**Background**

Screen-printing shops run a flatbed press beside a dryer. Today a worker lifts each wet sheet off the press table and lays it on the dryer's belt. The work is tiring, smears prints and limits the press. We want a sheet take-off machine with a belt conveyor that stands between the two and does this unattended. We expect to sell 200 a year.

**Goals**

- Take 900 sheets an hour.
- Handle paper, card and film, some of it porous: up to 700 mm along the line and 1000 mm across, 0.2 to 2 mm thick, up to 0.4 kg.
- Touch the wet upper face only within 30 mm of the leading edge.
- Deliver to the dryer at an adjustable speed of up to 20 m/min.
- Give an emergency stop at each end. A stop on the press or on this machine stops both.
- Keep a 12 mm finger out of all running nips.
- Cost no more than 7,000 euros to build.

**Constraints**

- The gap between press and dryer is 1750 mm. Their feet reach 200 mm into it from each side, up to 500 mm high. Depth across the line: 1600 mm at most.
- The dryer's belt lies 935 mm above the floor and starts at the dryer's end face. Floors vary by 20 mm either way. The press table is 10 mm higher than the belt, give or take 1 mm.
- The waiting sheet's edge lies 200 mm inside the press's end face, at the table's edge. Pins raise it 5 to 10 mm. With the screen up, 150 mm is clear above the table.
- Supply: 230 V single phase, 10 A, and air at 6 bar.
- Mass: 300 kg at most, for a pallet truck.
- Cleaning fluid spilt on the conveyor must not reach the electrics.

**Design reasoning**

**What one sheet asks for**

Nine hundred sheets an hour leaves 4 s for each. In that time something must reach 200 mm into the press, take a raised edge, draw the sheet at least its own 700 mm so that its tail leaves the table, let go, and come back. A 700 mm sheet every 4 s also means that the conveyor must run at 10.5 m/min or more, or the sheets overlap.

A swinging arm is the simplest mover. But to carry the edge 700 mm in a half circle it needs a radius of 350 mm, and lifts the sheet as far, where the press leaves 150 mm. So I choose a carriage that runs level over the conveyor, with two long arms toward the press.

The carriage can move 1250 mm between its buffers. The taught points use 1131 mm of that. At the last one the gripper's nose stands 244 mm past the press's end face. About 26 mm of that lies under the sheet, so it can take an edge 218 mm in, against the 200 asked.

**Holding a wet sheet by its margin**

Suction cups would need a vacuum source, and they leak on porous stock. A 20 mm cup at 0.6 bar holds 19 N at best. I pinch instead. A fixed lower jaw slides under the edge, and a small upright air cylinder presses a 20 mm rubber pad down on it with 41 N. Two jaws at a friction of 0.3 hold 2 x 41 x 0.3 = 25 N. Accelerating 0.4 kg at 11 m/s² takes 4.4 N.

The lower jaw's tongue is 3 mm thick and runs 1 mm above the table, so it passes under an edge raised by 5 mm. Each lower jaw can be set 2 mm up or down. From the table to the top of the air elbow is at most 125 mm, inside the 150. On its way back the tongue passes 11.5 mm above the belt, or 9.5 mm at its lowest setting, and so clears the sheet just laid down.

**Driving a wide carriage straight**

A rodless air cylinder is cheap, but the carriage must slow to whatever speed the conveyor has before it lets go. That calls for a servo. The guide rails stand 1280 mm apart with one block on each. A belt on one side only, 600 mm off centre, would put 140 N x 0.6 m = 84 N·m of skew into two short blocks. So a cross shaft drives a toothed belt on each side.

A 3.6 N·m servo through 2:1 onto pulleys of 47.7 mm radius gives 3.6 x 2 / 0.0477 = 151 N, or about 140 N after losses. With some 12.4 kg of moving parts (estimate) that is 11 m/s². Limited to 1.5 m/s, a full 1131 mm trip takes 1.131/1.5 + 1.5/11 = 0.9 s. Two trips leave over 2 s for gripping, releasing and waiting.

The carriage releases 240 mm before its home point and sprints on, so the jaws draw out from under the edge. Overtravel sensors trip 50 mm before the buffers. I estimate braking at 43 mm, which is a thin margin, so the rubber buffers are sized for the full 14 J.

**A belt 1150 wide**

The conveyor belt is 1150 mm wide and slides on a steel bed. Stretched by 0.2 %, it pulls each roller with an estimated 3.7 kN. Over 1222 mm between bearings, a steel tube of 82 x 3.5 mm bows 0.6 mm. A 60 x 3 tube would bow 1.9 mm. Two rollers and two runs make that 7.7 mm, more than the belt's whole stretch of 6.4 mm, so its middle would lose most of its tension to the edges. The rollers are crowned by 0.4 mm on the radius to centre the belt. Screws at the press end draw the tail roller out from outside the machine. A 90 W gear motor drives the other roller by chain at up to 90 rpm: π x 0.082 x 90 = 23 m/min.

**Frame between two sets of feet**

The neighbours' feet leave 1350 mm at floor level, but the conveyor needs nearly the whole gap. So the cabinet is 1100 mm wide, and two 40 x 80 side rails, 1620 mm long, lie on its posts and overhang by 260 mm at each end. They carry guide rails, rollers, bed and drives.

Both motors point inward beneath the rails. Outboard of the drive plates, their 189 and 215 mm would make the depth at least 1320 + 2 x 10 + 189 + 215 = 1744 mm, over the 1600.

A welded steel frame would need a jig, and machining wherever a rail or roller seats. The cost aim and 200 a year favour aluminium T-slot profile: sawn, drilled, and joined with bought brackets. Slots also let the arms, rails and rollers be set. The same reasoning covers the rest:

- Housings, panels, doors and the drives' guards are laser-cut and folded from 1.2 or 1.5 mm steel, then powder coated. No press tools are needed.
- Roller blocks, risers, clamps and door stops are milled from 6061. Their shapes stay within two set-ups where they can.
- Rollers are welded first and turned afterwards, so that crown and journals run true to each other.
- Lower jaws and tip plates are stainless, since ink and solvent reach them.
- Motors, drive, guide rails, bearings, pulleys, belts, chain, pneumatics and controls are bought.

The bed's edges lap 8 mm onto both side rails, and a folded roof with foam seals closes the cabinet below the belt's return run.

**Putting it together**

The frame is bolted up with its slot nuts already in, then levelled. Floor, electrical plate and roof follow, then side rails and the members between them. Each roller slides in from the rails' ends with its blocks on. Next come take-up plates, nip guards, bed and the laced belt. One guide rail is the datum, and the other is set parallel to it. Drive plates, cross shaft, motors, carriage and arms follow, then side panels, housings, wiring, doors and, last, the rear panel.

**Check against the brief**

What I say below must change is not yet in the model that follows. The guarding, the stop buttons, the bridge to the dryer and the motors' drip cover hold up its release.

- 900 sheets an hour: to be tested. The two long trips take about 1.8 s of the 4 s.
- Sheet size: met on width, with a belt of 1150 mm, and on length, since the edge is drawn 873 mm before release. The open pad stands at least 13.5 mm above the table, and a 2 mm edge raised by 10 mm reaches 12 mm. Handling is to be tested. There are 292 mm between table and belt, and 92 mm between belt and dryer, where the thinnest sheets may sag. From the roller's top to the dryer a leading edge spans 135 mm unheld, and paper of 0.2 mm (about 160 g/m², 3 GPa) droops some 30 mm there. So the thinnest sheets are missed as yet, and a plate must bridge that gap.
- Grip and weight: met by calculation, 25 N against 4.4 N.
- Wet face: met for sheets that lie flat. The jaw covers about 26 mm of the 30. A thin sheet that curls up by 9 mm or more, or a 2 mm one by 7.5 mm, may brush the returning jaws, which is to be tested.
- Delivery speed: met, 23 m/min.
- Emergency stops: missed. One sits in each end of the front housing, and the safety relay is wired both ways with the press. But only (1750 - 1668) / 2 = 41 mm remain between each button and the neighbour's end face, which is too little to trust to a quick hand. Both buttons must move round to the housing's front face, near its ends. Their contacts have room there above the carriage, 5 mm clear of its screws. How the left one's lead gets past the drive plate, and still lifts off with the housing, has to be worked out.
- Finger out of nips: missed. The conveyor's nips are filled and its chain is covered, but a finger can reach the carriage belts and pulleys through the housings' open sides. The carriage itself runs in the open. I limit the drive's force, which lessens the harm but does not guard it. An interlocked hood over both housings, closed up to the end faces of press and dryer, must shut off the carriage and its belts, and the gaps between the rollers and those faces must be closed from below; the mass and cost of both have to be worked out. The arms reach on into the press, where it must be checked that the press's own guards keep hands away from them. The filler's gap at the tail roller also widens as the belt is taken up, from about 4 mm to over 15 at the full 20 mm, which lets a finger in, and must be rechecked then. These fillers must become separate pieces on the take-up blocks, so that they move out with the roller. The take-up screw leaves only 5 mm of the block above it, so their fastening has to be worked out.
- Build cost: not costed. The sawn profile, folded sheet and bought drives serve it, but parts and labour, with the hood, must be priced against the 7,000 euros before release.
- Gap and feet: met. It measures 1668 mm over the stop buttons, and the conduit at the dryer end stays inside the gap too. The air unit, the widest fixed thing down low, stands 624 mm from the middle, where 675 is free.
- Depth: met, 1412 mm.
- Heights: met. The belt lies at 933.5 mm, the feet give 25 mm either way, and the jaws suit a table 8.5 to 12.5 mm above the belt.
- Reach into the press: met, 218 mm. Height there: met, 125 mm.
- Supply: met. 1.1 kW draws about 5 A, and the cylinders give their 41 N at 6 bar.
- Mass: to be weighed. I estimate 220 to 250 kg without the hood.
- Spills: missed at the motors. Both hang in the open below the drive roller, where fluid runs off the belt. They and the servo's plugs must get a drip cover. The cabinet's roof and seals are to be tested.

One smaller trade-off remains: the doors have no stay and swing freely when open. At 162 degrees the left one's switch knob would meet the belt guard, so a block on each front post stops its door at 110 degrees. The block's slanted flat meets the door's face, and it stands 40 mm out, less than the belt guard.

design.py (build123d, millimetres) builds the pieces and their assembly, and ends with product, the parts list, where each made piece names the folder of its shop programs. Its other words: bodies: what moves as one, the first standing still; joins: how the copies of a body hold; joints: a tree, each at 0 in the pose drawn; stops: copies that meet at the end of a range; couples: gears, screws, belts and cables; order: each copy with the way it comes from, and how far; show: about six seconds of the product at work; carries: the load of its use; yearly: how many are made in a year; spec: the ratings, loads, sizes and flows of such a product; drives: what moves each axis; tools: tool points with their payload; harnesses: wires and cables with their ends, holds and runs, cut to length. Part 1 of 7:

FILE: design.py
"""Sheet take-off robot: a belt-driven gripper carriage pulls printed sheets off a screen press and drops them on a conveyor."""

import math
from collections import defaultdict
from contextlib import contextmanager

from build123d import *


# ---------------------------------------------------------------- sizes
# The press stands at +x, the dryer at -x. Sizes named _Y count outward from the machine's middle.

# Screws, by thread
CLEAR = {3: 3.4, 4: 4.5, 5: 5.5, 6: 6.6, 8: 9, 10: 11}
PITCH = {3: 0.5, 4: 0.7, 5: 0.8, 6: 1, 8: 1.25, 10: 1.5, 12: 1.75}
CAP_HEAD = {3: (5.5, 2.5), 4: (7, 3), 5: (8.5, 4), 6: (10, 5), 8: (13, 6), 10: (16, 8)}  # diameter, key
HEXAGON = {3: (5.5, 2.4), 4: (7, 3.2), 5: (8, 4.7), 6: (10, 5.2), 8: (13, 6.8), 12: (18, 10.8)}  # across flats, nut height
LOCK_NUT_H = {4: 5, 5: 6.2, 6: 7, 8: 9.2, 12: 14.4}  # over the nylon insert
WASHER = {4: (4.3, 9, 0.8), 5: (5.3, 10, 1), 6: (6.4, 12, 1.6), 8: (8.4, 16, 1.6), 12: (13, 24, 2.5)}
WIDE_WASHER = (5.3, 15, 1.2)
CLINCH_HOLE, CLINCH_HEAD = {4: 5.4, 5: 6.4}, {4: 7.9, 5: 8.7}
TAP_ROOM = 3  # pitches that a blind hole is drilled deeper than its thread
LEAD_IN = 0.5  # chamfer at the mouth of a seat
G_EIGHTH, G_QUARTER = (9.73, 0.907), (13.16, 1.337)  # ISO 228 pipe threads

# T-slot profiles: slot I8 on a grid of 40, slot I5 on a grid of 20
GRID, SMALL_GRID = 40, 20
SLOT = {GRID: dict(mouth=8.2, lip=4.5, wide=20, wall=7.75, floor=12.25, core=6.8, corner=2),
        SMALL_GRID: dict(mouth=5, lip=1.8, wide=11.5, wall=3, floor=6.35, core=4.3, corner=1.5)}
CORNER_VOID, CORNER_VOID_IN, MIDDLE_VOID = 4.5, 4.75, (33, 12)
CORE_TAP, ARM_TAP, HINGE_TAP = 25, 15, 6.5  # depths of thread
HEAD_SINK, COUNTERSINK = 15, 18  # for M8 screws to ISO 4762 and ISO 10642
SLOT_NUT = {GRID: (20, 13.5, 6.4, 7.8), SMALL_GRID: (12, 8, 3.2, 0)}  # length, width, thickness, rib
BRACKET = dict(leg=40, wide=35, t=6, rib=3, hole_at=24, screw=8)
ARM_BRACKET = dict(leg=30, wide=20, t=4, rib=2.5, hole_at=20, screw=5)

# Frame
FRAME_W, FRAME_D = 1100, 1320
BASE_Z, DECK_Z = 80, 850
POST_L = DECK_Z - BASE_Z
MID_Z = (BASE_Z + DECK_Z) / 2
FACE_X, FACE_Y = FRAME_W / 2, FRAME_D / 2
POST_X, POST_Y = FACE_X - GRID / 2, FACE_Y - GRID / 2
INNER_X, INNER_Y = FACE_X - GRID, FACE_Y - GRID
ROOF_Z, ROOF_FOLD = DECK_Z - 25, 39  # the belt's return run passes over the cabinet's roof
ROOF_EAVE, ROOF_GAP, ROOF_SEAL = 6, 4, (10, 6)  # it drips clear of the side panels; foam tape, squeezed by a third, closes its gaps to side rails and posts
LOW_RAIL_Z, TOP_RAIL_Z, PANEL_Z = BASE_Z + GRID / 2, ROOF_Z - GRID / 2, (BASE_Z + ROOF_Z) / 2
SIDE_RAIL_L = 1620
LOW_SLOT_Z, TOP_SLOT_Z, RAIL_Z = DECK_Z + GRID / 2, DECK_Z + 1.5 * GRID, DECK_Z + 2 * GRID
FOOT_PLATE_L, FOOT_PLATE_T, FOOT_SCREW_IN, FOOT_IN = 80, 12, 30, 47  # screw and stem, inward from the post's middle
FOOT_SINK = 8  # the screws' heads lie flush, clear of the foot's lock nut and its spanner
FOOT_D, FOOT_DISC_H, FOOT_H, FOOT_THREAD = 72, 15, 111, 12  # the stem runs on into the sill rail, and sets the machine 25 up or down
FOOT_RIM, FOOT_HEXAGON = (6, 3), (18, 6)  # width and height of each
STEM_HOLE = 14

# Cabinet panels
PANEL_T, PANEL_LAP, PANEL_FOLD, PANEL_GAP = 1.2, 12, 15, 1
SIDE_PANEL_SCREWS, REAR_PANEL_SCREWS = (-540, -180, 180, 540), (-300, 0, 300)
FOLD_SHORT = 65  # a panel's folds end this far from its screw rows, clear of the corner brackets
FAN_CUT, FAN_W, FAN_FRONT, FAN_BACK = 125, 148.5, 16, 75
FAN_AT, OUTLET_AT = (-420, 260), (-150, 700)  # (y, z) on the right and the left panel
GLAND, SENSOR_GLAND = dict(thread=20, flats=25, out=27, inside=9), dict(thread=12, flats=15, out=22, inside=8)
BULKHEAD_PLAY, CORD_D, SENSOR_LEAD_D, HOSE_D = 0.5, 8, 4.5, 6
LEFT_GLANDS = {"servo power": (-533, 655), "encoder": (-483, 645), "gear motor": (542, 690)}  # (y, z)
RIGHT_GLANDS = {"mains": (-280, 620), "press": (-70, 620), "press stop": (-175, 620)}
DECK_GLANDS = {"limit": (460, -603), "stop": (420, -594)}  # (x, y), left and right: overtravel sensors and stop buttons enter by the roof
EARTH_STUD = (5, 16, 6.5, 0.8)  # a weld stud: thread, length, flange, its height
EARTH_STUD_X, EARTH_STUD_Z, POST_EARTH_Z, FRAME_EARTH_Y = 385, 475, 290, -340
PANEL_EARTH_AT = (-485, 560)  # (y, z) on the right panel, which carries the main switch and the fan
CONTROL_EARTH_X, CONTROL_EARTH_ZS = -245, (640, 520)  # studs on the control plate and on the door below it
CONDUIT_GLAND_AT, HOSE_GLAND_AT, SERVICE_UNIT_AT = (545, 750), (260, 450), (440, 400)  # the air service unit hangs outside the left panel
ISOLATOR_AT = (-430, 630)  # within reach round the right front post
SERVICE_UNIT_HOLES, ISOLATOR_SCREWS = 48, (48, 48)  # four screws take the main switch's torque
DEVICE_HOLE, DEVICE_NOTCH = 22.5, (3.2, 13)  # 22 mm devices to IEC 60947-5-1; the key notch's width, and its end from the centre

# Doors; what they carry is placed by (x, z) in the machine
SKIN_T = 1.5
DOOR_W, DOOR_H, DOOR_FOLD, DOOR_GAP = 506, 726, 12, 3
DOOR_X, DOOR_Z = (DOOR_W + DOOR_GAP) / 2, (BASE_Z + GRID + DECK_Z) / 2
HINGE_X, HINGE_SPAN = 507, 536
HINGE_W, HINGE_L, HINGE_T, KNUCKLE_D, HINGE_PIN, KNUCKLES = 41, 56, 2, 8, 4, 5
HINGE_HOLE_X, HINGE_HOLE_Z = 13.5, 19.5
HINGE_ZS = (DOOR_Z - HINGE_SPAN / 2, DOOR_Z + HINGE_SPAN / 2)
HINGE_SCREW_ZS = [z + k * HINGE_HOLE_Z for z in HINGE_ZS for k in (-1, 1)]
DOOR_OPENS = 110  # a stop on each front post catches its door; at 162 the left one's switch knob would meet the belt guard
DOOR_STOP, DOOR_STOP_GRIP, DOOR_STOP_SCREWS = (36, 80, 40), 10, 50  # width, length, height; under the screws' heads; their spacing
CONTROL_AT, CONTROL_SIZE, CONTROL_SCREWS, CONTROL_WINDOW = (-189, 669), (300, 160), (284, 142), (268, 126)
METER_AT, METER_SIZE, METER_CUT, METER_STUDS = (-283, 690), (70, 40), (52, 32), 61
SWITCH_AT = (METER_AT[0], 631)
DISPLAY_AT, DISPLAY_SIZE, DISPLAY_CUT = (-145.5, 669), (163, 101), (154, 92)
CONTROLLER_AT, CONTROLLER_SIZE, CONTROLLER_CUT, CONTROLLER_SCREWS, CONTROLLER_FRONT = (-420, 671), (60, 100), (53, 81), 90, 4
KNOB_UP, ROCKER_DOWN, CONTROLLER_EAR = 15, 19, (10, 2.5)  # the controller's face steps down to two ears: height, thickness
HANDLE_AT, HANDLE_SIZE, HANDLE_CUT = (-52, 481), (44, 112), (38, 98)
CATCH_X, CATCH_HOLES, CATCH_H, CATCH_EAR, CATCH_REACH = 60, 35, 13, 3, 7.4
STRIKE_W, STRIKE_FOOT, STRIKE_LEG = 40, 9, 14
INTERLOCK_X, INTERLOCK_Z, INTERLOCK_L, INTERLOCK_HOLES = 130, 829, 24, 38
INTERLOCK_W, INTERLOCK_H, MAGNET_BRACKET = 12, 13, (54, 26)  # the magnet stands 2 under its switch; bracket: width, leg

# Housings and guards
HOUSING_L, HOUSING_H, HOUSING_OUT, HOUSING_IN, HOUSING_STEP, HOUSING_LIP = 1630, 200, 20, 85, 30, 17
TOP_Z, END_X = DECK_Z + HOUSING_H, HOUSING_L / 2
HOUSING_SLOTS, HOUSING_SLOT = (-610, 0, 610), (20, 7)
TOP_SCREW_X, TOP_SCREW_Y = 760, FACE_Y + (HOUSING_OUT - HOUSING_IN) / 2
FRONT_FLANGE_FROM, REAR_FLANGE_FROM = -660, -638
BUTTON_Y, BUTTON_Z = 628, 1025  # an emergency stop in each end of the front housing, for the press and the dryer
STOP_PLUG_AT = (735, -626, 836)  # each button's lead is plugged in the open, under the side rail's overhang, and lifts off with the housing
GUARD_W, GUARD_H, GUARD_DEEP, GUARD_SILL, SEAM = 125, 421, 36, 62, 0.3
GUARD_STEP = 2  # a guard's top lies so much below the housing's
GUARD_Z = TOP_Z - GUARD_STEP - GUARD_H
GUARD_SIDE_SCREWS, GUARD_SILL_SCREWS = (810, 1025), (-790, -715)  # z, x
DUCT_L, DUCT_H, DUCT_W, DUCT_FOOT, DUCT_T, DUCT_Y = 275, 30, 42, 20, 2, 586
DUCT_SCREW_X, DUCT_SCREW_Y = -595, DUCT_Y + DUCT_W + DUCT_FOOT / 2
GROMMET_X, GROMMET = -625, (5, 8, 12, 1.8)  # bore, hole, flange, its thickness
CONDUIT_D, CLIP_XS, CLIP_SPACER = 16, (-725, -556, -10), 15  # the conduit rolls from a clip at mid-travel
CONDUIT_Y = 603  # the clips' screws come through the housing beside the carriage belt
RAIL_CLIP_X = -730  # a clip under the side rail keeps the conduit off the drive roller
CLIP_AXIS, CLIP_HX, CLIP_GRIP = 10.3, 14.5, 1.8  # a P-clip: height of its axis, from there to its screw, both legs
HOME_X, HOME_SIZE, HOME_HOLES, HOME_GAP = -580, (18, 36, 18), 10.5, 3  # the sensor is sure of stainless steel within 4.5
THUMB_X, THUMB_Y, SENSOR_PLATE, SENSOR_PLATE_SLOT = -620, 605, (64, 22, 5), 20

# Drive plates and strut
PLATE_T, PLATE_EDGE_X, REAR_PLATE_EDGE_X = 10, -683, -640
RELIEF_X, RELIEF_DEEP, RELIEF_TOP_Z, RELIEF_CORNER = -688, 3, 1010, 6  # both plates clear the carriage
FRONT_PLATE_SCREWS, REAR_PLATE_SCREWS = [[(x, z) for x in xs for z in (LOW_SLOT_Z, TOP_SLOT_Z)] for xs in ((-798, -703), (-715, -655))]
SERVO_SLIDE, GEAR_MOTOR_SLIDE = (-4, 14), (-4, 4)  # down and up in their slots; slid up, the servo lets its belt over both pulleys' flanges
STAY = (30, 42, 6)
STRUT_Z, STRUT_BAR, STRUT_FLANGE, STRUT_SCREWS = 737, (50, 10), (80, 40, 6), 65
LUG_W, LUG_BEVEL = 32, 5
STRUT_L = -FACE_X - PLATE_EDGE_X - 2 * STRUT_FLANGE[2]

# Carriage drive: T5 belts and pulleys to ISO 17396, keys to DIN 6885
T5, BELT_W, BELT_BACK, BELT_LAND, BELT_TOOTH = 5, 16, 0.58, 0.42, (2.65, 1.8, 1.2)  # tooth: root, tip, height
GROOVE = (3.4, 1.8, 1.95)  # mouth, floor, depth
BIG_TEETH, SMALL_TEETH, REDUCTION_TEETH = 60, 30, 150
BIG_R, SMALL_R = BIG_TEETH * T5 / math.tau, SMALL_TEETH * T5 / math.tau
PULLEY_FACE, PULLEY_FLANGE_T, PULLEY_RIM, PULLEY_HUB_L, BIG_HUB, SMALL_HUB = 18, 1.5, 2.5, 10, 76, 40
SET_SCREW_AT = PULLEY_FACE / 2 + PULLEY_FLANGE_T + PULLEY_HUB_L / 2
PULLEY_X, SHAFT_Z, BELT_Y, REDUCTION_Y = 750, 994, 600, 682
SHAFT_D, SHAFT_FRONT_Y, SHAFT_REAR_Y = 20, 702.5, 659
SHAFT_BAR, SHAFT_TURNED_Y, SLIP_FIT = 22, 500, 0.02  # a black bar with turned ends, on which pulleys and bearings slide
KEY, ROLLER_KEY = (6, 3.5, 2.8, 22), (5, 3, 2.3, 16)  # width, depth in shaft, depth in hub, length
KEY_YS = (-REDUCTION_Y - 7, -BELT_Y + 7, BELT_Y - 7)
KEY_PRESS = 0.02  # keyways are P9
UNIT_E, UNIT_G = 90, 12  # bolt spacing and flange of a UCFL204
SERVO = dict(square=110, corner=29, long=189, flange=12, spigot=95, circle=130, shaft=19, out=55)
SERVO_KEY, SERVO_OPENING = (*KEY[:3], 40), 56  # the small pulley passes the plate's opening
ADAPTOR, ADAPTOR_TAP = (110, 140, 12), 15  # it seats and pilots the servo, and closes the plate's opening and slots
JACK_LUG, JACK_LUG_Z = (30, 16, 8), 642  # a screw through it draws the adaptor down, to tension the reduction belt
IDLER_D, IDLER_W, IDLER_FLANGE_T, IDLER_WEB = 102, 24, 2.5, 4
IDLER_BEARING, ROLLER_BEARING = (15, 20.4, 32, 9), (20, 27, 42, 12)  # 6002, 6004: bore, ring joint, outside, width
BEARING_PRESS, JOURNAL_PRESS = 0.08, 0.012  # a seat in acetal is so much smaller than the outer ring, a journal so much larger than the bore (m5)
AXLE_COLLAR, AXLE_FLANGE, AXLE_SHANK, AXLE_THREAD, AXLE_OUT = 19, (25, 5), 15, 12, 37
AXLE_RELIEF, THREAD_LEAD, CIRCLIP, SPACER_BORE = (9.4, 3.5), 1.2, (14.3, 20, 1), 15.5  # thread relief DIN 76, circlip DIN 471
STOP_X, BUFFER_D, BUFFER_L, BUFFER_Z = 705, 25, 40, 971  # a pair stops the carriage from full speed (14 J) in 12 mm, of 16 that the rails allow
PEDESTAL_T, PEDESTAL_TO, PEDESTAL_BASE, PEDESTAL_BASE_T, PEDESTAL_SCREWS, IDLER_SLIDE = 16, 790, (686, 810), 10, (695, 800), 16
BUFFER_TAP, TOP_SCREW_TAP, GUARD_TAP = 13, 11, 8  # depths of thread
STOP_T, STOP_TOP_Z, STOP_SCREWS = 8, 977, (-795, -730)

# Rails: size 20 with square blocks
RAIL_L, RAIL_W, RAIL_H, RAIL_WAIST, RAIL_PITCH, RAIL_HOLES, RAIL_SINK = 1360, 20, 17.5, 14.6, 60, 23, 8.5
BLOCK_L, BLOCK_STEEL, BLOCK_W, BLOCK_H, BLOCK_GAP, BLOCK_HOLES = 77.5, 50.5, 44, 30, 4.6, (36, 32)

# Carriage
CARRIAGE_X, CARRIAGE_L = -10, 80
TRAVEL = STOP_X - BUFFER_L - CARRIAGE_L / 2  # each way from the middle
RISER_H = 30
BEAM_L, BEAM_TOP_Z = 1160, RAIL_Z + BLOCK_H + RISER_H
CARRIAGE_PLATE_T, CARRIAGE_PLATE_FROM, BEAM_SCREW_YS = 10, 515, (530, 562)
CARRIAGE_TOP_Z = BEAM_TOP_Z + CARRIAGE_PLATE_T
CLAMP_L, CLAMP_W, CLAMP_SCREWS, CLAMP_PLATE_T = 80, 34, (40, 23), 6
CLAMP_CHANNEL = (BELT_W + 0.5, BELT_BACK + BELT_LAND)  # as deep as the belt's back: beside it the block is screwed down on the plate, metal to metal
CLAMP_TEETH, CLAMP_MOUTH, CLAMP_FLANK, CLAMP_FLOOR_R = CLAMP_L // T5, 2.7, 20, 1  # T5 grooves to ISO 17396, with round floors
CLAMP_FLOOR_Z = (CLAMP_MOUTH / 2 * math.cos(math.radians(CLAMP_FLANK)) - CLAMP_FLOOR_R) / math.sin(math.radians(CLAMP_FLANK))  # the floor's centre
BELT_RUN_Z = SHAFT_Z - BIG_R  # pitch line of the lower run
ARM_L, ARM_TAIL, ARM_YS = 600, 78, (-310, 75)
ARM_END_X, ARM_Z = CARRIAGE_X - ARM_TAIL + ARM_L, BEAM_TOP_Z + SMALL_GRID / 2
ARM_TOP_Z = BEAM_TOP_Z + SMALL_GRID
MAST_W, MAST_T, MAST_H, MAST_Y, MAST_FOOT, MAST_CAP, MAST_BEND, MAST_SCREW_YS = 28, 6, 171, 568, 48, 36, 12, (528, 544)
MAST_CLIP_Z, MAST_CLIP_RISE, MAST_SPACER = 1160, 17, 40  # the conduit leaves its clip, behind the mast's cap, rising by this angle
LOOP_L = 1080
VALVE_X, VALVE_Y, VALVE_BODY, VALVE_HOLES, VALVE_PORTS = CARRIAGE_X + 5, 350, (44, 27, 18), ((-17.5, -9), (17.5, -9)), 16
SLOT_COVER_L, SLOT_COVER_Y, SLOT_COVER_T, SLOT_COVER_BARB = 200, -50, 1, (0.4, 1.2)  # it keeps the front gripper's hose in the beam
VALVE_PLATE, VALVE_PLATE_Y, VALVE_SCREW_Y = (64, 80, 5), 375, 405

# Grippers
TIP_PLATE, TIP_OVERHANG, TIP_SCREWS = (140, 24, 4), 35, (-90, -12)  # screws from the arm's end
CYLINDER_OUT, CYLINDER_THREAD, CYLINDER_BORE, CYLINDER_STROKE = 21, 15, 10, 15  # 3 of the stroke are left with the lower jaw set right down
CYLINDER_UP, CYLINDER_DOWN, CYLINDER_NUT, ROD_DOWN, ROD_THREAD = 34, 7, (19, 4), 24, 8  # from the arm's top
UPPER_JAW_D, UPPER_JAW_H, PAD_T, JAW_OPENS = 20, 25, 3, 10
JAW_CHAMFER, JAW_TAP = 2, ROD_THREAD + 2
LOWER_JAW_T, LOWER_JAW_W, NOSE_ROUND = 3, 22, 1  # the blunt tongue runs under the sheet's edge, which the press's pins lift 5 to 10 off its table
JAW_SET, JAW_TAB, TAB_PLAY = 2, 10, 0.2  # each jaw is set up or down to the table; its tab in the tip plate keeps it level
JAW_Z = ARM_TOP_Z - ROD_DOWN - UPPER_JAW_H - PAD_T - JAW_OPENS  # the face that the sheet lies on
JAW_X = ARM_END_X + CYLINDER_OUT

# Conveyor
ROLLER_X, ROLLER_D, ROLLER_BORE, ROLLER_L = 740, 82, 75, 1180  # the belt, stretched 0.2 %, pulls 3.7 kN and bows a roller 0.6
CROWN, CROWN_L = 0.4, 250  # the radius falls by so much toward each end, to keep the belt in the middle
BAND_W, BAND_T = 1150, 2
BED_L, BED_W, BED_T, BED_FOLD = 1400, 1236, 1.5, 12
BED_LAP, BED_LAP_L = 8, 1368  # its edges lie on the side rails, so that what is spilt doesn't run down inside them
FILLERS, FILLER_RELIEF = {-1: (724, 550), 1: (720, 580)}, 2  # the bed's corners run on to this x, outside this y, and fill the nips at the left and the right roller
BED_MEMBER_XS, BED_SCREW_Y, MEMBER_SINK = (-570, -190, 190, 570), 606, 13
ROLLER_Z = RAIL_Z + BED_T - ROLLER_D / 2
BAND_TOP_Z = RAIL_Z + BED_T + BAND_T
BAND_L = round(4 * ROLLER_X + math.pi * ROLLER_D)  # inside length
DISC_T, DISC_IN, DISC_SEAT, DISC_VENT, WELD_PLAY = 12, 4, 76, 4, 0.1
STUB_D, STUB_SHOULDER, STUB_PROUD = 30, 25, 6  # a stub axle stands out of both faces of its disc, for the welds
END_PLAY = 0.3  # behind each roller bearing
ROLLER_BLOCK, ROLLER_BLOCK_SCREWS, BLOCK_TONGUE = (80, 75, 15), 60, (8, 3)  # the tongue runs in the side rail's upper slot
JOURNAL_Y = INNER_Y - ROLLER_BLOCK[2]
ROLLER_SEAT, ROLLER_BLOCK_BORE = ROLLER_BEARING[2], ROLLER_BEARING[1] + 3  # H7: the standing outer rings slide, and so take up the frame's tolerance
SPRING_PIN_D, SPRING_PIN_L, SPRING_PIN_WALL, SPRING_PIN_CHAMFER, SPRING_PIN_SLOT = 8, 50, 1.5, 1.8, 0.96  # ISO 8752
SPRING_PIN_X = (ROLLER_BLOCK[0] + SPRING_PIN_D) / 2 - ROLLER_X  # the belt draws the drive roller's blocks against these pins
TAKE_UP_PLATE, TAKE_UP_PLATE_Y, TAKE_UP_SINK = (58, 80, 15), 630, 8.5  # on each side rail's right end
TAKE_UP_Y, TAKE_UP_Z, TAKE_UP_TAP = INNER_Y - ROLLER_BLOCK[2] / 2, 920, 20  # a screw through that plate draws the tail roller's block: 10 in, 20 out
NIP_GUARD_L, NIP_GUARD_LIP, NIP_GAP, NIP_NOTCH, NIP_GUARD_SCREWS = 184, 40, 4.5, (30, 872), 30  # notch: length, floor
NIP_SPACER = (6.4, 12, 25)
NIP_GUARD_X = {-1: -662, 1: 654}  # the left cheeks run as far as the fillers; the right ones leave room for the take-up
LIMIT_PLATE, LIMIT_SCREWS, LIMIT_HOLE, LIMIT_OPENING = (52, 22, 2), 38, 12.5, 21  # a sensor lifts out of the bed on its plate, with both nuts
LIMIT_X, LIMIT_Y, LIMIT_GAP = 615, 606, 1  # flush overtravel sensors: the front belt clamp trips them 50 before the buffers, and the servo brakes in 43
CHAIN_PITCH, CHAIN_ROLLER, CHAIN_LINKS, SPROCKET_TEETH, SPROCKET_BORE, CHAIN_Y = 9.525, 6.35, 50, 15, 15, 680  # 06B to ISO 606
CHAIN_INSIDE, CHAIN_PLATE, CHAIN_PIN = 5.72, (8.2, 1.2), (3.28, 13.5)  # between the inner plates; height and thickness; diameter and length
SPROCKET_R = CHAIN_PITCH / 2 / math.sin(math.pi / SPROCKET_TEETH)
SPROCKET_SCREW_AT, SPROCKET_KEY_AT, DRIVE_AXLE_END_Y = 12.5, 9, 701
AXLE_SLOT, PLATE_SLOT = 16, 22  # in rear side rail and gear motor plate, open to the dryer: the drive roller slides out
CHAIN_CENTRES = (CHAIN_LINKS - SPROCKET_TEETH) / 2 * CHAIN_PITCH
GEAR_MOTOR = dict(square=90, head=65, long=215, circle=104, offset=18, out=38)
GEAR_SHAFT_Z = ROLLER_Z - CHAIN_CENTRES
SHEET_SIZE, SHEET_AT = (700, 500, 0.4), (85, -135)

# Electrical plate; its devices are placed by (x, z) in the machine
GEAR_Y, GEAR_W, GEAR_T, GEAR_SCREWS = -300, 800, 2, (-330, 0, 330)
DIN_L, DIN_X, DIN_ZS, DIN_SCREWS, DIN_W, DIN_H = 430, 70, (645, 410), (-206, 206), 35, 7.5  # top-hat rail to IEC 60715
TRUNK_L, SHORT_TRUNK_L, TRUNK_W, TRUNK_PITCH, TRUNK_SCREW_IN = 520, 200, 40, 20, 50
TRUNK_ZS, SHORT_TRUNK_X = (770, 520, 284), -170  # mains wires keep to the left, 24 V wires to the right
MAINS_LANE, CONTROL_LANE = 12, 31  # where they share a trunking, they lie so far off the plate
SERVO_DRIVE_AT, DRIVE_HX, DRIVE_HY = (-290, 640), 58, 156
TERMINAL_W, ROW_FROM_X, SIGNAL_FROM_X, DEVICE_LIP = 5.2, -110, 59, 5.5

# Rows of cable tie mounts: the axis along which the bundle runs, and the mounts' two coordinates on their sheet
TIE_MOUNT_W, TIE_MOUNT_H, FEED_Z, DATA_Z, DOOR_LOOM_Z = 25, 6, 342, 478, 800
PLATE_TIES = {"left feed": ("x", (-350, -205), (FEED_Z,)), "right feed": ("x", (340, 195, 50), (FEED_Z,)), "data": ("x", (20, -110, -240, -370), (DATA_Z,)),
              "signals": ("x", (-370, 370), TRUNK_ZS[2:]), "drive": ("z", (-262, -215), (430,)), "safety": ("x", (-225, 370), TRUNK_ZS[:1])}
LEFT_TIES = {"carriage drop": ("z", (585,), (620, 490)), "carriage": ("y", (480, 335, 190, 45, -100), SERVICE_UNIT_AT[1:]),
             "motor": ("y", (370, 130, -10, -150, -290), (520,)), "loom": ("y", (-430, -540), (520,)), "limit": ("z", (-350,), (690,))}
RIGHT_TIES = {"right limit": ("z", (-350,), (720, 590, 460)), "feeder": ("z", ISOLATOR_AT[:1], (470,)), "press": ("z", RIGHT_GLANDS["press"][:1], (490, 380)),
              "press run": ("y", (-190,), TRUNK_ZS[2:])}
ROOF_TIES, DECK_TIES = {"roof": ("x", (-300, -150, 0, 150, 300), (-555,)), "roof side": ("y", (440,), (-420,))}, {"deck": ("x", (-528, 528), (-599,))}
RAIL_TIES, BUTTON_TIE = {"side rail": ("x", (-655, 655), (-634,))}, ("z", (-BUTTON_Y,), (978,))
DOOR_TIES = {"door": ("x", (-220, -350), (DOOR_LOOM_Z,)), "hinge": ("z", (-472,), (735,))}
BEAM_TIES, END_PLATE_TIES = {"beam": ("y", (CARRIAGE_X,), (235, 470))}, {"end plate": ("z", (610,), (910,))}


def belt_centres(teeth, r1, r2):
    """The distance between two pulleys at which a belt of so many teeth is taut."""
    centres = teeth * T5 / 2
    for _ in range(20):
        lean = math.asin((r1 - r2) / centres)
        centres = (teeth * T5 - r1 * (math.pi + 2 * lean) - r2 * (math.pi - 2 * lean)) / (2 * math.cos(lean))
    return centres


SIDE_BELT_TEETH = 4 * PULLEY_X // T5 + BIG_TEETH
SERVO_Z = SHAFT_Z - belt_centres(REDUCTION_TEETH, BIG_R, SMALL_R)

# ---------------------------------------------------------------- features that many pieces share
X, Y, Z = Vector(1, 0, 0), Vector(0, 1, 0), Vector(0, 0, 1)
BOTH = (-1, 1)  # front and rear, or left and right
STANDING = (Align.CENTER, Align.CENTER, Align.MIN)


def facing(point, z_dir=Z, x_dir=None):
    """A place at point, with the piece's z along z_dir and its x along x_dir."""
    z_dir = Vector(z_dir)
    if x_dir is None:
        x_dir = Y if abs(z_dir.X) > 0.9 else X
    return Location(Plane(origin=point, x_dir=x_dir, z_dir=z_dir))


def corners(dx, dy, x=0, y=0):
    """The four points of a rectangular hole pattern about (x, y)."""
    return [(x + i * dx / 2, y + j * dy / 2) for i in BOTH for j in BOTH]


def drill(points, way, d, depth):
    """Holes in the piece being built, from points along way."""
    with Locations(*[facing(p, way) for p in points]):
        Cylinder(d / 2, depth, align=STANDING, mode=Mode.SUBTRACT)


def tap(points, way, d, depth, point=118):
    """Blind threads; the tap drill runs on below them, and ends in its point."""
    core, deep = round(d - PITCH[d], 1), depth + TAP_ROOM * PITCH[d]
    with Locations(*[facing(p, way) for p in points]):
        add(turned((0, 0), (d, 0), (d, depth), (core, depth), (core, deep), (0, deep + core / 2 / math.tan(math.radians(point / 2)))), mode=Mode.SUBTRACT)


def pierce(points, d):
    """Holes along z, right through the piece being built."""
    with Locations(*points):
        Hole(d / 2)


def block(w, h, z0, z1, at=((0, 0),), mode=Mode.ADD):
    """Rectangular bosses or pockets from z0 to z1."""
    with Locations(*[(x, y, (z0 + z1) / 2) for x, y in at]):
        Box(w, h, abs(z1 - z0), mode=mode)


def boss(d, z0, z1, at=((0, 0),), mode=Mode.ADD):
    """Round bosses or bores from z0 to z1."""
    with Locations(*[(x, y, (z0 + z1) / 2) for x, y in at]):
        Cylinder(d / 2, abs(z1 - z0), mode=mode)


def device_hole(x, y):
    """The keyed hole of a 22 mm device, in a plate that lies on z = 0."""
    wide, reach = DEVICE_NOTCH
    pierce([(x, y)], DEVICE_HOLE)
    block(wide, reach, 0, SKIN_T, [(x, y + reach / 2)], Mode.SUBTRACT)


def turned(*outline):
    """A solid of revolution about z, from (diameter, z) corners."""
    with BuildPart() as part:
        with BuildSketch(Plane.XZ):
            with BuildLine():
                Polyline(*[(d / 2, z) for d, z in outline], close=True)
            make_face()
        revolve(axis=Axis.Z)
    return part.part


def make_ring(bore, outside, high):
    return turned((bore, 0), (outside, 0), (outside, high), (bore, high))


def hexagon(flats, z0, z1):
    with BuildPart() as part:
        with BuildSketch(Plane.XY.offset(z0)):
            RegularPolygon(flats / 2, 6, major_radius=False)
        extrude(amount=z1 - z0)
    return part.part


def folded(plane, middle, t, width, radius=None):
    """Sheet of thickness t, bent along a middle line drawn on plane; inside radius t unless given."""
    with BuildPart() as part:
        with BuildSketch(plane):
            with BuildLine():
                FilletPolyline(*middle, radius=(radius or t) + t / 2)
            trace(line_width=t)
        extrude(amount=width / 2, both=True)
    return part.part


def tray(w, h, t, folds):
    """Sheet w x h with its outer face on z = 0 and edges folded to -z. folds: {direction of the edge in degrees: (depth, length or None)}."""
    reach = {turn: (h if turn % 180 else w) / 2 for turn in (0, 90, 180, 270)}
    flat = {turn: r - 2 * t * (turn in folds) for turn, r in reach.items()}
    with BuildPart() as part:
        with BuildSketch():
            with Locations((-flat[180], -flat[270])):
                Rectangle(flat[0] + flat[180], flat[90] + flat[270], align=Align.MIN)
        extrude(amount=-t)
        for turn, (depth, length) in folds.items():
            edge = reach[turn] - t / 2
            fold = folded(Plane.XZ, [(edge - 3 * t, -t / 2), (edge, -t / 2), (edge, -depth)], t, length or 2 * reach[(turn + 90) % 360] - 4 * t - 2 * SEAM)
            add(fold, rotation=(0, 0, turn))
    return part.part


def mirrored(piece, plane):
    with BuildPart() as part:
        add(piece)
        mirror(about=plane, mode=Mode.REPLACE)
    return part.part


def profile(length, cells=1, grid=GRID):
    """T-slot extrusion along z, centred on the origin, cells wide along y."""
    s = SLOT[grid]
    half = [(0, s["mouth"] / 2), (-s["lip"], s["mouth"] / 2), (-s["lip"], s["wide"] / 2), (-s["wall"], s["wide"] / 2), (-s["floor"], s["wide"] / 2 - s["floor"] + s["wall"])]
    cores = [(0, (k - (cells - 1) / 2) * grid) for k in range(cells)]
    mouths = [Location((k * grid / 2, y), 90 - 90 * k) for _, y in cores for k in BOTH] + [Location((0, k * cells * grid / 2), 90 * k) for k in BOTH]
    with BuildPart() as part:
        with BuildSketch():
            RectangleRounded(grid, cells * grid, s["corner"])
            with Locations(*mouths):
                Polygon(*half, *[(u, -v) for u, v in reversed(half)], align=None, mode=Mode.SUBTRACT)
            with Locations(*cores):
                Circle(s["core"] / 2, mode=Mode.SUBTRACT)
            if grid == GRID:
                with GridLocations(grid - 2 * CORNER_VOID_IN, cells * grid - 2 * CORNER_VOID_IN, 2, 2):
                    RectangleRounded(CORNER_VOID, CORNER_VOID, 1, mode=Mode.SUBTRACT)
            if cells == 2:
                RectangleRounded(*MIDDLE_VOID, 2, mode=Mode.SUBTRACT)
        extrude(amount=length / 2, both=True)
    return part.part


def flat_plate(w, h, t, corner=2):
    with BuildPart() as part:
        with BuildSketch():
            RectangleRounded(w, h, corner)
        extrude(amount=t)
    return part.part


# ---------------------------------------------------------------- frame
def make_rear_post():
    with BuildPart() as post:
        add(profile(POST_L))
        drill([(0, 0, -POST_L / 2)], Z, 8, CORE_TAP)
    return post.part


def make_left_post():
    with BuildPart() as post:
        add(make_rear_post())
        tap([(POST_X - HINGE_X - HINGE_HOLE_X, -GRID / 2, z - MID_Z) for z in HINGE_SCREW_ZS], Y, 5, HINGE_TAP)  # M5 for the hinges
    return post.part


def make_right_post():
    return mirrored(make_left_post(), Plane.YZ)


def make_sill_rail():
    with BuildPart() as rail:
        add(profile(2 * INNER_X))
        drill([(0, -GRID / 2, k * (POST_X - FOOT_IN)) for k in BOTH], Y, STEM_HOLE, GRID)  # room for the feet's stems
    return rail.part


def make_plate_rail():
    return profile(2 * INNER_X)


def make_cross_rail():
    return profile(2 * INNER_Y)


def make_bed_member():
    with BuildPart() as member:
        add(profile(2 * INNER_Y))
        for k in BOTH:
            drill([(0, 0, k * INNER_Y)], -k * Z, 8, CORE_TAP)
    return member.part


def side_rail(side):
    """The outer face is at -x; the press is at +z of the front rail (-1) and at -z of the rear one."""
    screws = [(-GRID / 2, GRID / 2, x) for x in BED_MEMBER_XS]
    with BuildPart() as rail:
        add(profile(SIDE_RAIL_L, cells=2))
        drill(screws, X, CLEAR[8], GRID)
        drill(screws, X, HEAD_SINK, MEMBER_SINK)
        drill([(-GRID / 2, 0, -side * SPRING_PIN_X)], X, SPRING_PIN_D, GRID)
        drill([(0, k * GRID / 2, -side * SIDE_RAIL_L / 2) for k in BOTH], side * Z, 8, CORE_TAP)  # M8 for the take-up plate
    return rail.part


def make_front_side_rail():
    return side_rail(-1)


AXLE_SLOT_ENDS = [(ROLLER_Z - DECK_Z - GRID, z) for z in (ROLLER_X - 2, SIDE_RAIL_L / 2 + AXLE_SLOT)]


def make_rear_side_rail():
    with BuildPart() as rail:
        add(side_rail(1))
        with BuildSketch(Plane.YZ):
            SlotCenterPoint(AXLE_SLOT_ENDS[1], AXLE_SLOT_ENDS[0], AXLE_SLOT)
        extrude(amount=GRID / 2, both=True, mode=Mode.SUBTRACT)
    return rail.part


def make_foot_plate():
    """The origin lies under the middle of the post, x points inward."""
    screws = [(0, 0, -FOOT_PLATE_T), (FOOT_SCREW_IN, 0, -FOOT_PLATE_T)]
    with BuildPart() as plate:
        with BuildSketch():
            with Locations(((FOOT_PLATE_L - GRID) / 2, 0)):
                Rectangle(FOOT_PLATE_L, GRID)
        extrude(amount=-FOOT_PLATE_T)
        pierce(screws, CLEAR[8])
        drill(screws, Z, HEAD_SINK, FOOT_SINK)
        pierce([(FOOT_IN, 0)], FOOT_THREAD)
    return plate.part


# ---------------------------------------------------------------- panels and doors
def panel_screws(span, rows):
    return [(x, k * span / 2) for x in rows for k in BOTH]


def panel(width, span, rows, t=PANEL_T):
    """A sheet that laps two profiles span apart (along y), its free edges folded in between them."""
    fold = (PANEL_FOLD, span - 2 * FOLD_SHORT)
    with BuildPart() as sheet:
        add(tray(width, span + 2 * PANEL_LAP, t, {0: fold, 180: fold}))
        pierce(panel_screws(span, rows), CLEAR[6])
    return sheet.part


SIDE_PANEL = (2 * (INNER_Y - PANEL_GAP), TOP_RAIL_Z - LOW_RAIL_Z, SIDE_PANEL_SCREWS)
FLOOR_PANEL, DECK_PANEL = [(2 * (INNER_Y - gap), 2 * POST_X, SIDE_PANEL_SCREWS) for gap in (PANEL_GAP, ROOF_GAP)]
REAR_PANEL = (POST_L - GRID - 2 * PANEL_GAP, 2 * POST_X, REAR_PANEL_SCREWS)
GEAR_PANEL = (GEAR_W, TOP_RAIL_Z - LOW_RAIL_Z, GEAR_SCREWS)
SERVICE_UNIT_SCREWS = [(SERVICE_UNIT_AT[0], SERVICE_UNIT_AT[1] + k * SERVICE_UNIT_HOLES / 2) for k in BOTH]
DIN_RAIL_SCREWS = [(DIN_X + x, z) for z in DIN_ZS for x in DIN_SCREWS]
TRUNKING_SCREWS = ([(DIN_X + k * (TRUNK_L / 2 - TRUNK_SCREW_IN), z) for z in TRUNK_ZS for k in BOTH]
                   + [(SHORT_TRUNK_X, DIN_ZS[0] + k * (SHORT_TRUNK_L / 2 - TRUNK_SCREW_IN)) for k in BOTH])
SERVO_DRIVE_SCREWS = corners(DRIVE_HX, DRIVE_HY, *SERVO_DRIVE_AT)
GEAR_NUTS = DIN_RAIL_SCREWS + TRUNKING_SCREWS + SERVO_DRIVE_SCREWS


def on_side(side, *points):
    """(y, z) in the machine, as seen on the outside of the left (-1) or right (1) panel."""
    return [(side * y, z - PANEL_Z) for y, z in points]


def make_left_panel():
    with BuildPart() as sheet:
        add(panel(*SIDE_PANEL))
        block(FAN_CUT, FAN_CUT, 0, -PANEL_T, on_side(-1, OUTLET_AT), Mode.SUBTRACT)
        pierce(on_side(-1, *LEFT_GLANDS.values(), CONDUIT_GLAND_AT), GLAND["thread"] + BULKHEAD_PLAY)
        pierce(on_side(-1, HOSE_GLAND_AT), SENSOR_GLAND["thread"] + BULKHEAD_PLAY)
        pierce(on_side(-1, *SERVICE_UNIT_SCREWS), CLEAR[5])
    return sheet.part


def make_right_panel():
    with BuildPart() as sheet:
        add(panel(*SIDE_PANEL))
        block(FAN_CUT, FAN_CUT, 0, -PANEL_T, on_side(1, FAN_AT), Mode.SUBTRACT)
        pierce(on_side(1, *RIGHT_GLANDS.values()), GLAND["thread"] + BULKHEAD_PLAY)
        pierce(on_side(1, ISOLATOR_AT), DEVICE_HOLE)
        pierce(on_side(1, *corners(*ISOLATOR_SCREWS, *ISOLATOR_AT)), CLEAR[4])
    return sheet.part


def make_rear_panel():
    return panel(*REAR_PANEL)


def make_floor_panel():
    return panel(*FLOOR_PANEL)


def make_deck_panel():
    """The cabinet's roof. Its folds stand up inside the side rails and carry the seals."""
    width, span, rows = DECK_PANEL
    with BuildPart() as sheet:
        add(mirrored(tray(width, FRAME_W + 2 * ROOF_EAVE, PANEL_T, dict.fromkeys((0, 180), (ROOF_FOLD, None))), Plane.XY.offset(-PANEL_T / 2)))
        pierce(panel_screws(span, rows), CLEAR[6])
        pierce([(y, k * x) for x, y in DECK_GLANDS.values() for k in BOTH], SENSOR_GLAND["thread"] + BULKHEAD_PLAY)
    return sheet.part


def make_electrical_plate():
    with BuildPart() as plate:
        add(panel(*GEAR_PANEL, t=GEAR_T))
        pierce([(x, z - PANEL_Z) for x, z in GEAR_NUTS], CLINCH_HOLE[4])
    return plate.part


def about(centre, *points):
    return [(x - centre[0], z - centre[1]) for x, z in points]


CONTROL_PLATE_SCREWS = corners(*CONTROL_SCREWS, *CONTROL_AT)
SPEED_CONTROLLER_SCREWS = [(CONTROLLER_AT[0], CONTROLLER_AT[1] + k * CONTROLLER_SCREWS / 2) for k in BOTH]
INTERLOCK_EARS = [(k * INTERLOCK_HOLES / 2, 0) for k in BOTH]
TOP_FOLD_Z = DOOR_Z + DOOR_H / 2 - SKIN_T


def door(side):
    with BuildPart() as leaf:
        add(tray(DOOR_W, DOOR_H, SKIN_T, {turn: (DOOR_FOLD, None) for turn in (0, 90, 180, 270)}))
        pierce(about((side * DOOR_X, DOOR_Z), *[(side * (HINGE_X - HINGE_HOLE_X), z) for z in HINGE_SCREW_ZS]), CLEAR[5])
    return leaf.part


def make_right_door():
    return door(1)


def make_left_door():
    middle = (-DOOR_X, DOOR_Z)
    with BuildPart() as leaf:
        add(door(-1))
        for size, at in ((CONTROL_WINDOW, CONTROL_AT), (CONTROLLER_CUT, CONTROLLER_AT), (HANDLE_CUT, HANDLE_AT)):
            block(*size, 0, -SKIN_T, about(middle, at), Mode.SUBTRACT)
        pierce(about(middle, *CONTROL_PLATE_SCREWS, *SPEED_CONTROLLER_SCREWS), CLEAR[4])
    return leaf.part


def door_angle(wide, leg):
    """Its foot is spot-welded under a door's top fold."""
    return folded(Plane.YZ, [(-STRIKE_FOOT, -SKIN_T / 2), (-SKIN_T / 2, -SKIN_T / 2), (-SKIN_T / 2, -leg)], SKIN_T, wide)


def make_strike():  # for the magnetic catch
    return door_angle(STRIKE_W, STRIKE_LEG)


def make_magnet_bracket():  # for the interlock's magnet
    with BuildPart() as bracket:
        add(door_angle(*MAGNET_BRACKET))
        drill([(x, 0, INTERLOCK_Z - TOP_FOLD_Z) for x, _ in INTERLOCK_EARS], -Y, CLINCH_HOLE[5], SKIN_T)
    return bracket.part


def make_door_stop():
    """The origin lies on the post's slot, x points to the door and z outward. The slanted flat meets the open door's face."""
    w, length, high = DOOR_STOP
    pin, r, lean = POST_X - HINGE_X, KNUCKLE_D / 2, math.radians(DOOR_OPENS - 90)
    near, holes = pin - r, [(0, k * DOOR_STOP_SCREWS / 2) for k in BOTH]
    flat = [(near, r + r * (1 + math.cos(lean)) / math.sin(lean)), (pin + (r - (high - r) * math.sin(lean)) / math.cos(lean), high)]
    with BuildPart() as stop:
        with BuildSketch(Plane.XZ):
            Polygon((near - w, 0), (near, 0), *flat, (near - w, high), align=None)
        extrude(amount=length / 2, both=True)
        chamfer(stop.edges().group_by(Axis.Z)[-1], 1)
        pierce(holes, CLEAR[6])
        boss(CAP_HEAD[6][0] + 1, DOOR_STOP_GRIP, high, holes, Mode.SUBTRACT)
    return stop.part


def make_control_plate():
    with BuildPart() as plate:
        add(flat_plate(*CONTROL_SIZE, SKIN_T))
        for size, at in ((METER_CUT, METER_AT), (DISPLAY_CUT, DISPLAY_AT)):
            block(*size, 0, SKIN_T, about(CONTROL_AT, at), Mode.SUBTRACT)
        pierce(about(CONTROL_AT, *[(METER_AT[0] + k * METER_STUDS / 2, METER_AT[1]) for k in BOTH]), CLEAR[3])
        device_hole(*about(CONTROL_AT, SWITCH_AT)[0])
        pierce(corners(*CONTROL_SCREWS), CLEAR[4])
    return plate.part


# ---------------------------------------------------------------- housings and guards
def housing(flange_from, left_screw_y):
    """The origin lies on the side rail's lower outer edge, y points inward. The left end is cut away for the drive plate and its guard."""
    half, bend = SKIN_T / 2, 2 * SKIN_T
    face, top, lip = half - HOUSING_OUT, HOUSING_H - half, HOUSING_IN - half
    section = [(-half, 0), (-half, HOUSING_STEP + half), (face, HOUSING_STEP + half), (face, top), (lip, top), (lip, HOUSING_H - HOUSING_LIP)]
    guard_edge = GUARD_W - END_X + SEAM
    with BuildPart() as channel:
        add(folded(Plane.YZ, section, SKIN_T, HOUSING_L - 2 * SKIN_T))
        with Locations((flange_from, 0, 0)):
            Box(HOUSING_L, HOUSING_OUT, HOUSING_STEP + bend, align=(Align.MAX, Align.MAX, Align.MIN), mode=Mode.SUBTRACT)
        with Locations((guard_edge, bend - HOUSING_OUT, 0)):
            Box(HOUSING_L, HOUSING_OUT, HOUSING_H, align=(Align.MAX, Align.MAX, Align.MIN), mode=Mode.SUBTRACT)
        with Locations((guard_edge, -HOUSING_OUT, HOUSING_STEP)):  # the face's lower edge runs on, past a bend relief
            Box(flange_from - SKIN_T - guard_edge, SKIN_T, bend, align=Align.MIN)
        with BuildSketch(Plane.XZ):
            with Locations(*[(x, GRID / 2) for x in HOUSING_SLOTS]):
                SlotOverall(*HOUSING_SLOT)
        extrude(amount=SKIN_T, mode=Mode.SUBTRACT)
        pierce([(-TOP_SCREW_X, FACE_Y - left_screw_y), (TOP_SCREW_X, FACE_Y - TOP_SCREW_Y)], CLEAR[5])
    return channel.part


def make_front_housing():
    return housing(FRONT_FLANGE_FROM, TOP_SCREW_Y)


def make_rear_housing():
    with BuildPart() as channel:
        add(mirrored(housing(REAR_FLANGE_FROM, DUCT_SCREW_Y), Plane.XZ))
        pierce([(DUCT_SCREW_X, DUCT_SCREW_Y - FACE_Y)] + [(x, CONDUIT_Y + CLIP_HX - FACE_Y) for x in CLIP_XS], CLINCH_HOLE[5])
    return channel.part

END_PLATE_Y = {-1: FACE_Y - (HOUSING_IN + SEAM) / 2, 1: TOP_SCREW_Y}  # the middles of the left and the right end plates; their x points outward


def make_right_end_plate():
    with BuildPart() as plate:
        add(flat_plate(HOUSING_OUT + HOUSING_IN, HOUSING_H, SKIN_T, 2 * SKIN_T))
        with Locations((FACE_Y - END_PLATE_Y[1], TAKE_UP_PLATE[1] + 1 - HOUSING_H / 2)):  # the take-up plate passes
            Box(HOUSING_IN, HOUSING_H, SKIN_T, align=(Align.MAX, Align.MAX, Align.MIN), mode=Mode.SUBTRACT)
    return plate.part


def make_left_end_plate():
    return flat_plate(HOUSING_IN - SEAM, HOUSING_H, SKIN_T, 2 * SKIN_T)


def button_plate(blank, side):
    """An end plate of the front housing, which carries a stop button."""
    with BuildPart() as plate:
        add(blank)
        device_hole(BUTTON_Y - END_PLATE_Y[side], BUTTON_Z - DECK_Z - HOUSING_H / 2)
    return plate.part


def make_left_button_plate():
    return button_plate(make_left_end_plate(), -1)


def make_right_button_plate():
    return button_plate(make_right_end_plate(), 1)


def make_belt_guard():
    """The left fold laps the drive plate's edge, the sill passes under it, the top fold tucks under the housing's top."""
    lap, screws_z = GUARD_DEEP + PLATE_T, -GUARD_DEEP - PLATE_T / 2
    folds = {0: (GUARD_DEEP - SEAM, None), 90: (GUARD_DEEP - SEAM, None), 180: (lap, None), 270: (GUARD_SILL, None)}
    with BuildPart() as guard:
        add(tray(GUARD_W, GUARD_H, SKIN_T, folds))
        drill([(-GUARD_W / 2, z - GUARD_Z - GUARD_H / 2, screws_z) for z in GUARD_SIDE_SCREWS], X, CLEAR[4], SKIN_T)
        drill([(x + END_X - GUARD_W / 2, -GUARD_H / 2, screws_z) for x in GUARD_SILL_SCREWS], Y, CLEAR[4], SKIN_T)
    return guard.part


def make_chain_guard():
    return mirrored(make_belt_guard(), Plane.YZ)


DUCT_X = DUCT_L / 2 - END_X


def make_conduit_duct():
    """The origin lies under the front wall; the foot points to the rear."""
    half = DUCT_T / 2
    section = [(half, 0), (half, DUCT_H - half), (DUCT_W - half, DUCT_H - half), (DUCT_W - half, half), (DUCT_W + DUCT_FOOT, half)]
    with BuildPart() as duct:
        add(folded(Plane.YZ, section, DUCT_T, DUCT_L))
        pierce(about((DUCT_X, DUCT_Y), (-TOP_SCREW_X, DUCT_SCREW_Y), (DUCT_SCREW_X, DUCT_SCREW_Y)), CLEAR[5])
        pierce(about((DUCT_X, DUCT_Y), (THUMB_X, THUMB_Y)), CLINCH_HOLE[5])
        drill([(GROMMET_X - DUCT_X, DUCT_W, DUCT_H / 2)], -Y, GROMMET[1], DUCT_T)  # for the home sensor's lead
    return duct.part


SENSOR_PLATE_AT = (HOME_X + HOME_SIZE[0] / 2 + 1 - SENSOR_PLATE[0] / 2, THUMB_Y)
HOME_SCREWS = [(HOME_X + k * HOME_HOLES / 2, MAST_Y + HOME_GAP + HOME_SIZE[1] - 7) for k in BOTH]


def make_sensor_plate():
    with BuildPart() as plate:
        with BuildSketch():
            RectangleRounded(*SENSOR_PLATE[:2], 2)
            with Locations(*about(SENSOR_PLATE_AT, (THUMB_X, THUMB_Y))):
                SlotOverall(SENSOR_PLATE_SLOT, CLEAR[5], mode=Mode.SUBTRACT)
        extrude(amount=SENSOR_PLATE[2])
        pierce(about(SENSOR_PLATE_AT, *HOME_SCREWS), 3)
    return plate.part


# ---------------------------------------------------------------- carriage drive
SERVO_BOLTS = corners(SERVO["circle"] / math.sqrt(2), SERVO["circle"] / math.sqrt(2), -PULLEY_X, SERVO_Z)
GEAR_MOTOR_BOLTS = corners(GEAR_MOTOR["circle"] / math.sqrt(2), GEAR_MOTOR["circle"] / math.sqrt(2), -ROLLER_X, GEAR_SHAFT_Z - GEAR_MOTOR["offset"])
SHAFT_AT = (-PULLEY_X, SHAFT_Z)


def drive_plate(outward, edge, screws, slots, slide):
    """Seen from the front, with the cross shaft at the origin. The side rail's face is z = 0, and the plate lies toward outward."""
    left, low, top = SKIN_T - END_X, GUARD_Z + SKIN_T, TOP_Z - SKIN_T
    with BuildPart() as plate:
        with BuildSketch():
            Polygon(*about(SHAFT_AT, (left, top), (left, low), (PLATE_EDGE_X, low), *edge, (edge[-1][0], top)), align=None)
            for points, d in slots:
                with Locations(*[(x, y + sum(slide) / 2) for x, y in about(SHAFT_AT, *points)]):
                    SlotCenterToCenter(slide[1] - slide[0], d, rotation=90, mode=Mode.SUBTRACT)
        extrude(amount=outward * PLATE_T)
        pierce([(k * UNIT_E / 2, 0) for k in BOTH], 10)
        with Locations(*[facing((x, y, outward * PLATE_T), outward * Z) for x, y in about(SHAFT_AT, *screws)]):
            CounterSinkHole(CLEAR[8] / 2, COUNTERSINK / 2, counter_sink_angle=90)
        tap([(x, y, outward * PLATE_T / 2) for x, y in about(SHAFT_AT, *[(left, z) for z in GUARD_SIDE_SCREWS])], X, 4, GUARD_TAP)
        tap([(x, y, outward * PLATE_T / 2) for x, y in about(SHAFT_AT, *[(x, low) for x in GUARD_SILL_SCREWS])], Y, 4, GUARD_TAP)
    return plate.part


def make_servo_plate():
    slots = [(SERVO_BOLTS, CLEAR[8]), ([(-PULLEY_X, SERVO_Z)], SERVO_OPENING)]
    edge = [(PLATE_EDGE_X, RAIL_Z + RELIEF_X - PLATE_EDGE_X), (RELIEF_X, RAIL_Z)]
    with BuildPart() as plate:
        add(drive_plate(1, edge, FRONT_PLATE_SCREWS, slots, SERVO_SLIDE))
        pierce([(0, 0)], SHAFT_D + 15)
    return plate.part


def make_servo_adaptor():
    """It lies on the servo plate at z = 0; its bore is H7 for the motor's spigot."""
    with BuildPart() as adaptor:
        add(flat_plate(*ADAPTOR, 6))
        pierce([(0, 0)], SERVO["spigot"])
        chamfer(adaptor.faces().sort_by(Axis.Z)[-1].inner_wires()[0].edges(), LEAD_IN)
        pierce(about((-PULLEY_X, SERVO_Z), *SERVO_BOLTS), CLEAR[8])
        tap([(0, -ADAPTOR[1] / 2, ADAPTOR[2] / 2)], Y, 6, ADAPTOR_TAP)  # tension screw
    return adaptor.part


def make_jack_lug():  # welded to the servo plate along y = 0, from above
    with BuildPart() as lug:
        with BuildSketch():
            Rectangle(*JACK_LUG[:2], align=(Align.CENTER, Align.MIN))
        extrude(amount=JACK_LUG[2])
        pierce([(0, ADAPTOR[2] / 2)], CLEAR[6])
    return lug.part


def make_gear_motor_plate():
    slots = [(GEAR_MOTOR_BOLTS, 7.2), ([(-ROLLER_X, GEAR_SHAFT_Z)], 36)]
    edge = [(PLATE_EDGE_X, DECK_Z + PLATE_EDGE_X - REAR_PLATE_EDGE_X), (REAR_PLATE_EDGE_X, DECK_Z)]
    with BuildPart() as plate:
        add(drive_plate(-1, edge, REAR_PLATE_SCREWS, slots, GEAR_MOTOR_SLIDE))
        with BuildSketch():
            SlotCenterPoint(*about(SHAFT_AT, (-END_X, ROLLER_Z), (-ROLLER_X, ROLLER_Z)), PLATE_SLOT)
        extrude(amount=-PLATE_T, mode=Mode.SUBTRACT)
        with BuildSketch():
            with Locations(*about(SHAFT_AT, (RELIEF_X - 2, RAIL_Z))):
                RectangleRounded(CARRIAGE_L, RELIEF_TOP_Z - RAIL_Z, RELIEF_CORNER, align=Align.MIN)
        extrude(amount=-RELIEF_DEEP, mode=Mode.SUBTRACT)
    return plate.part
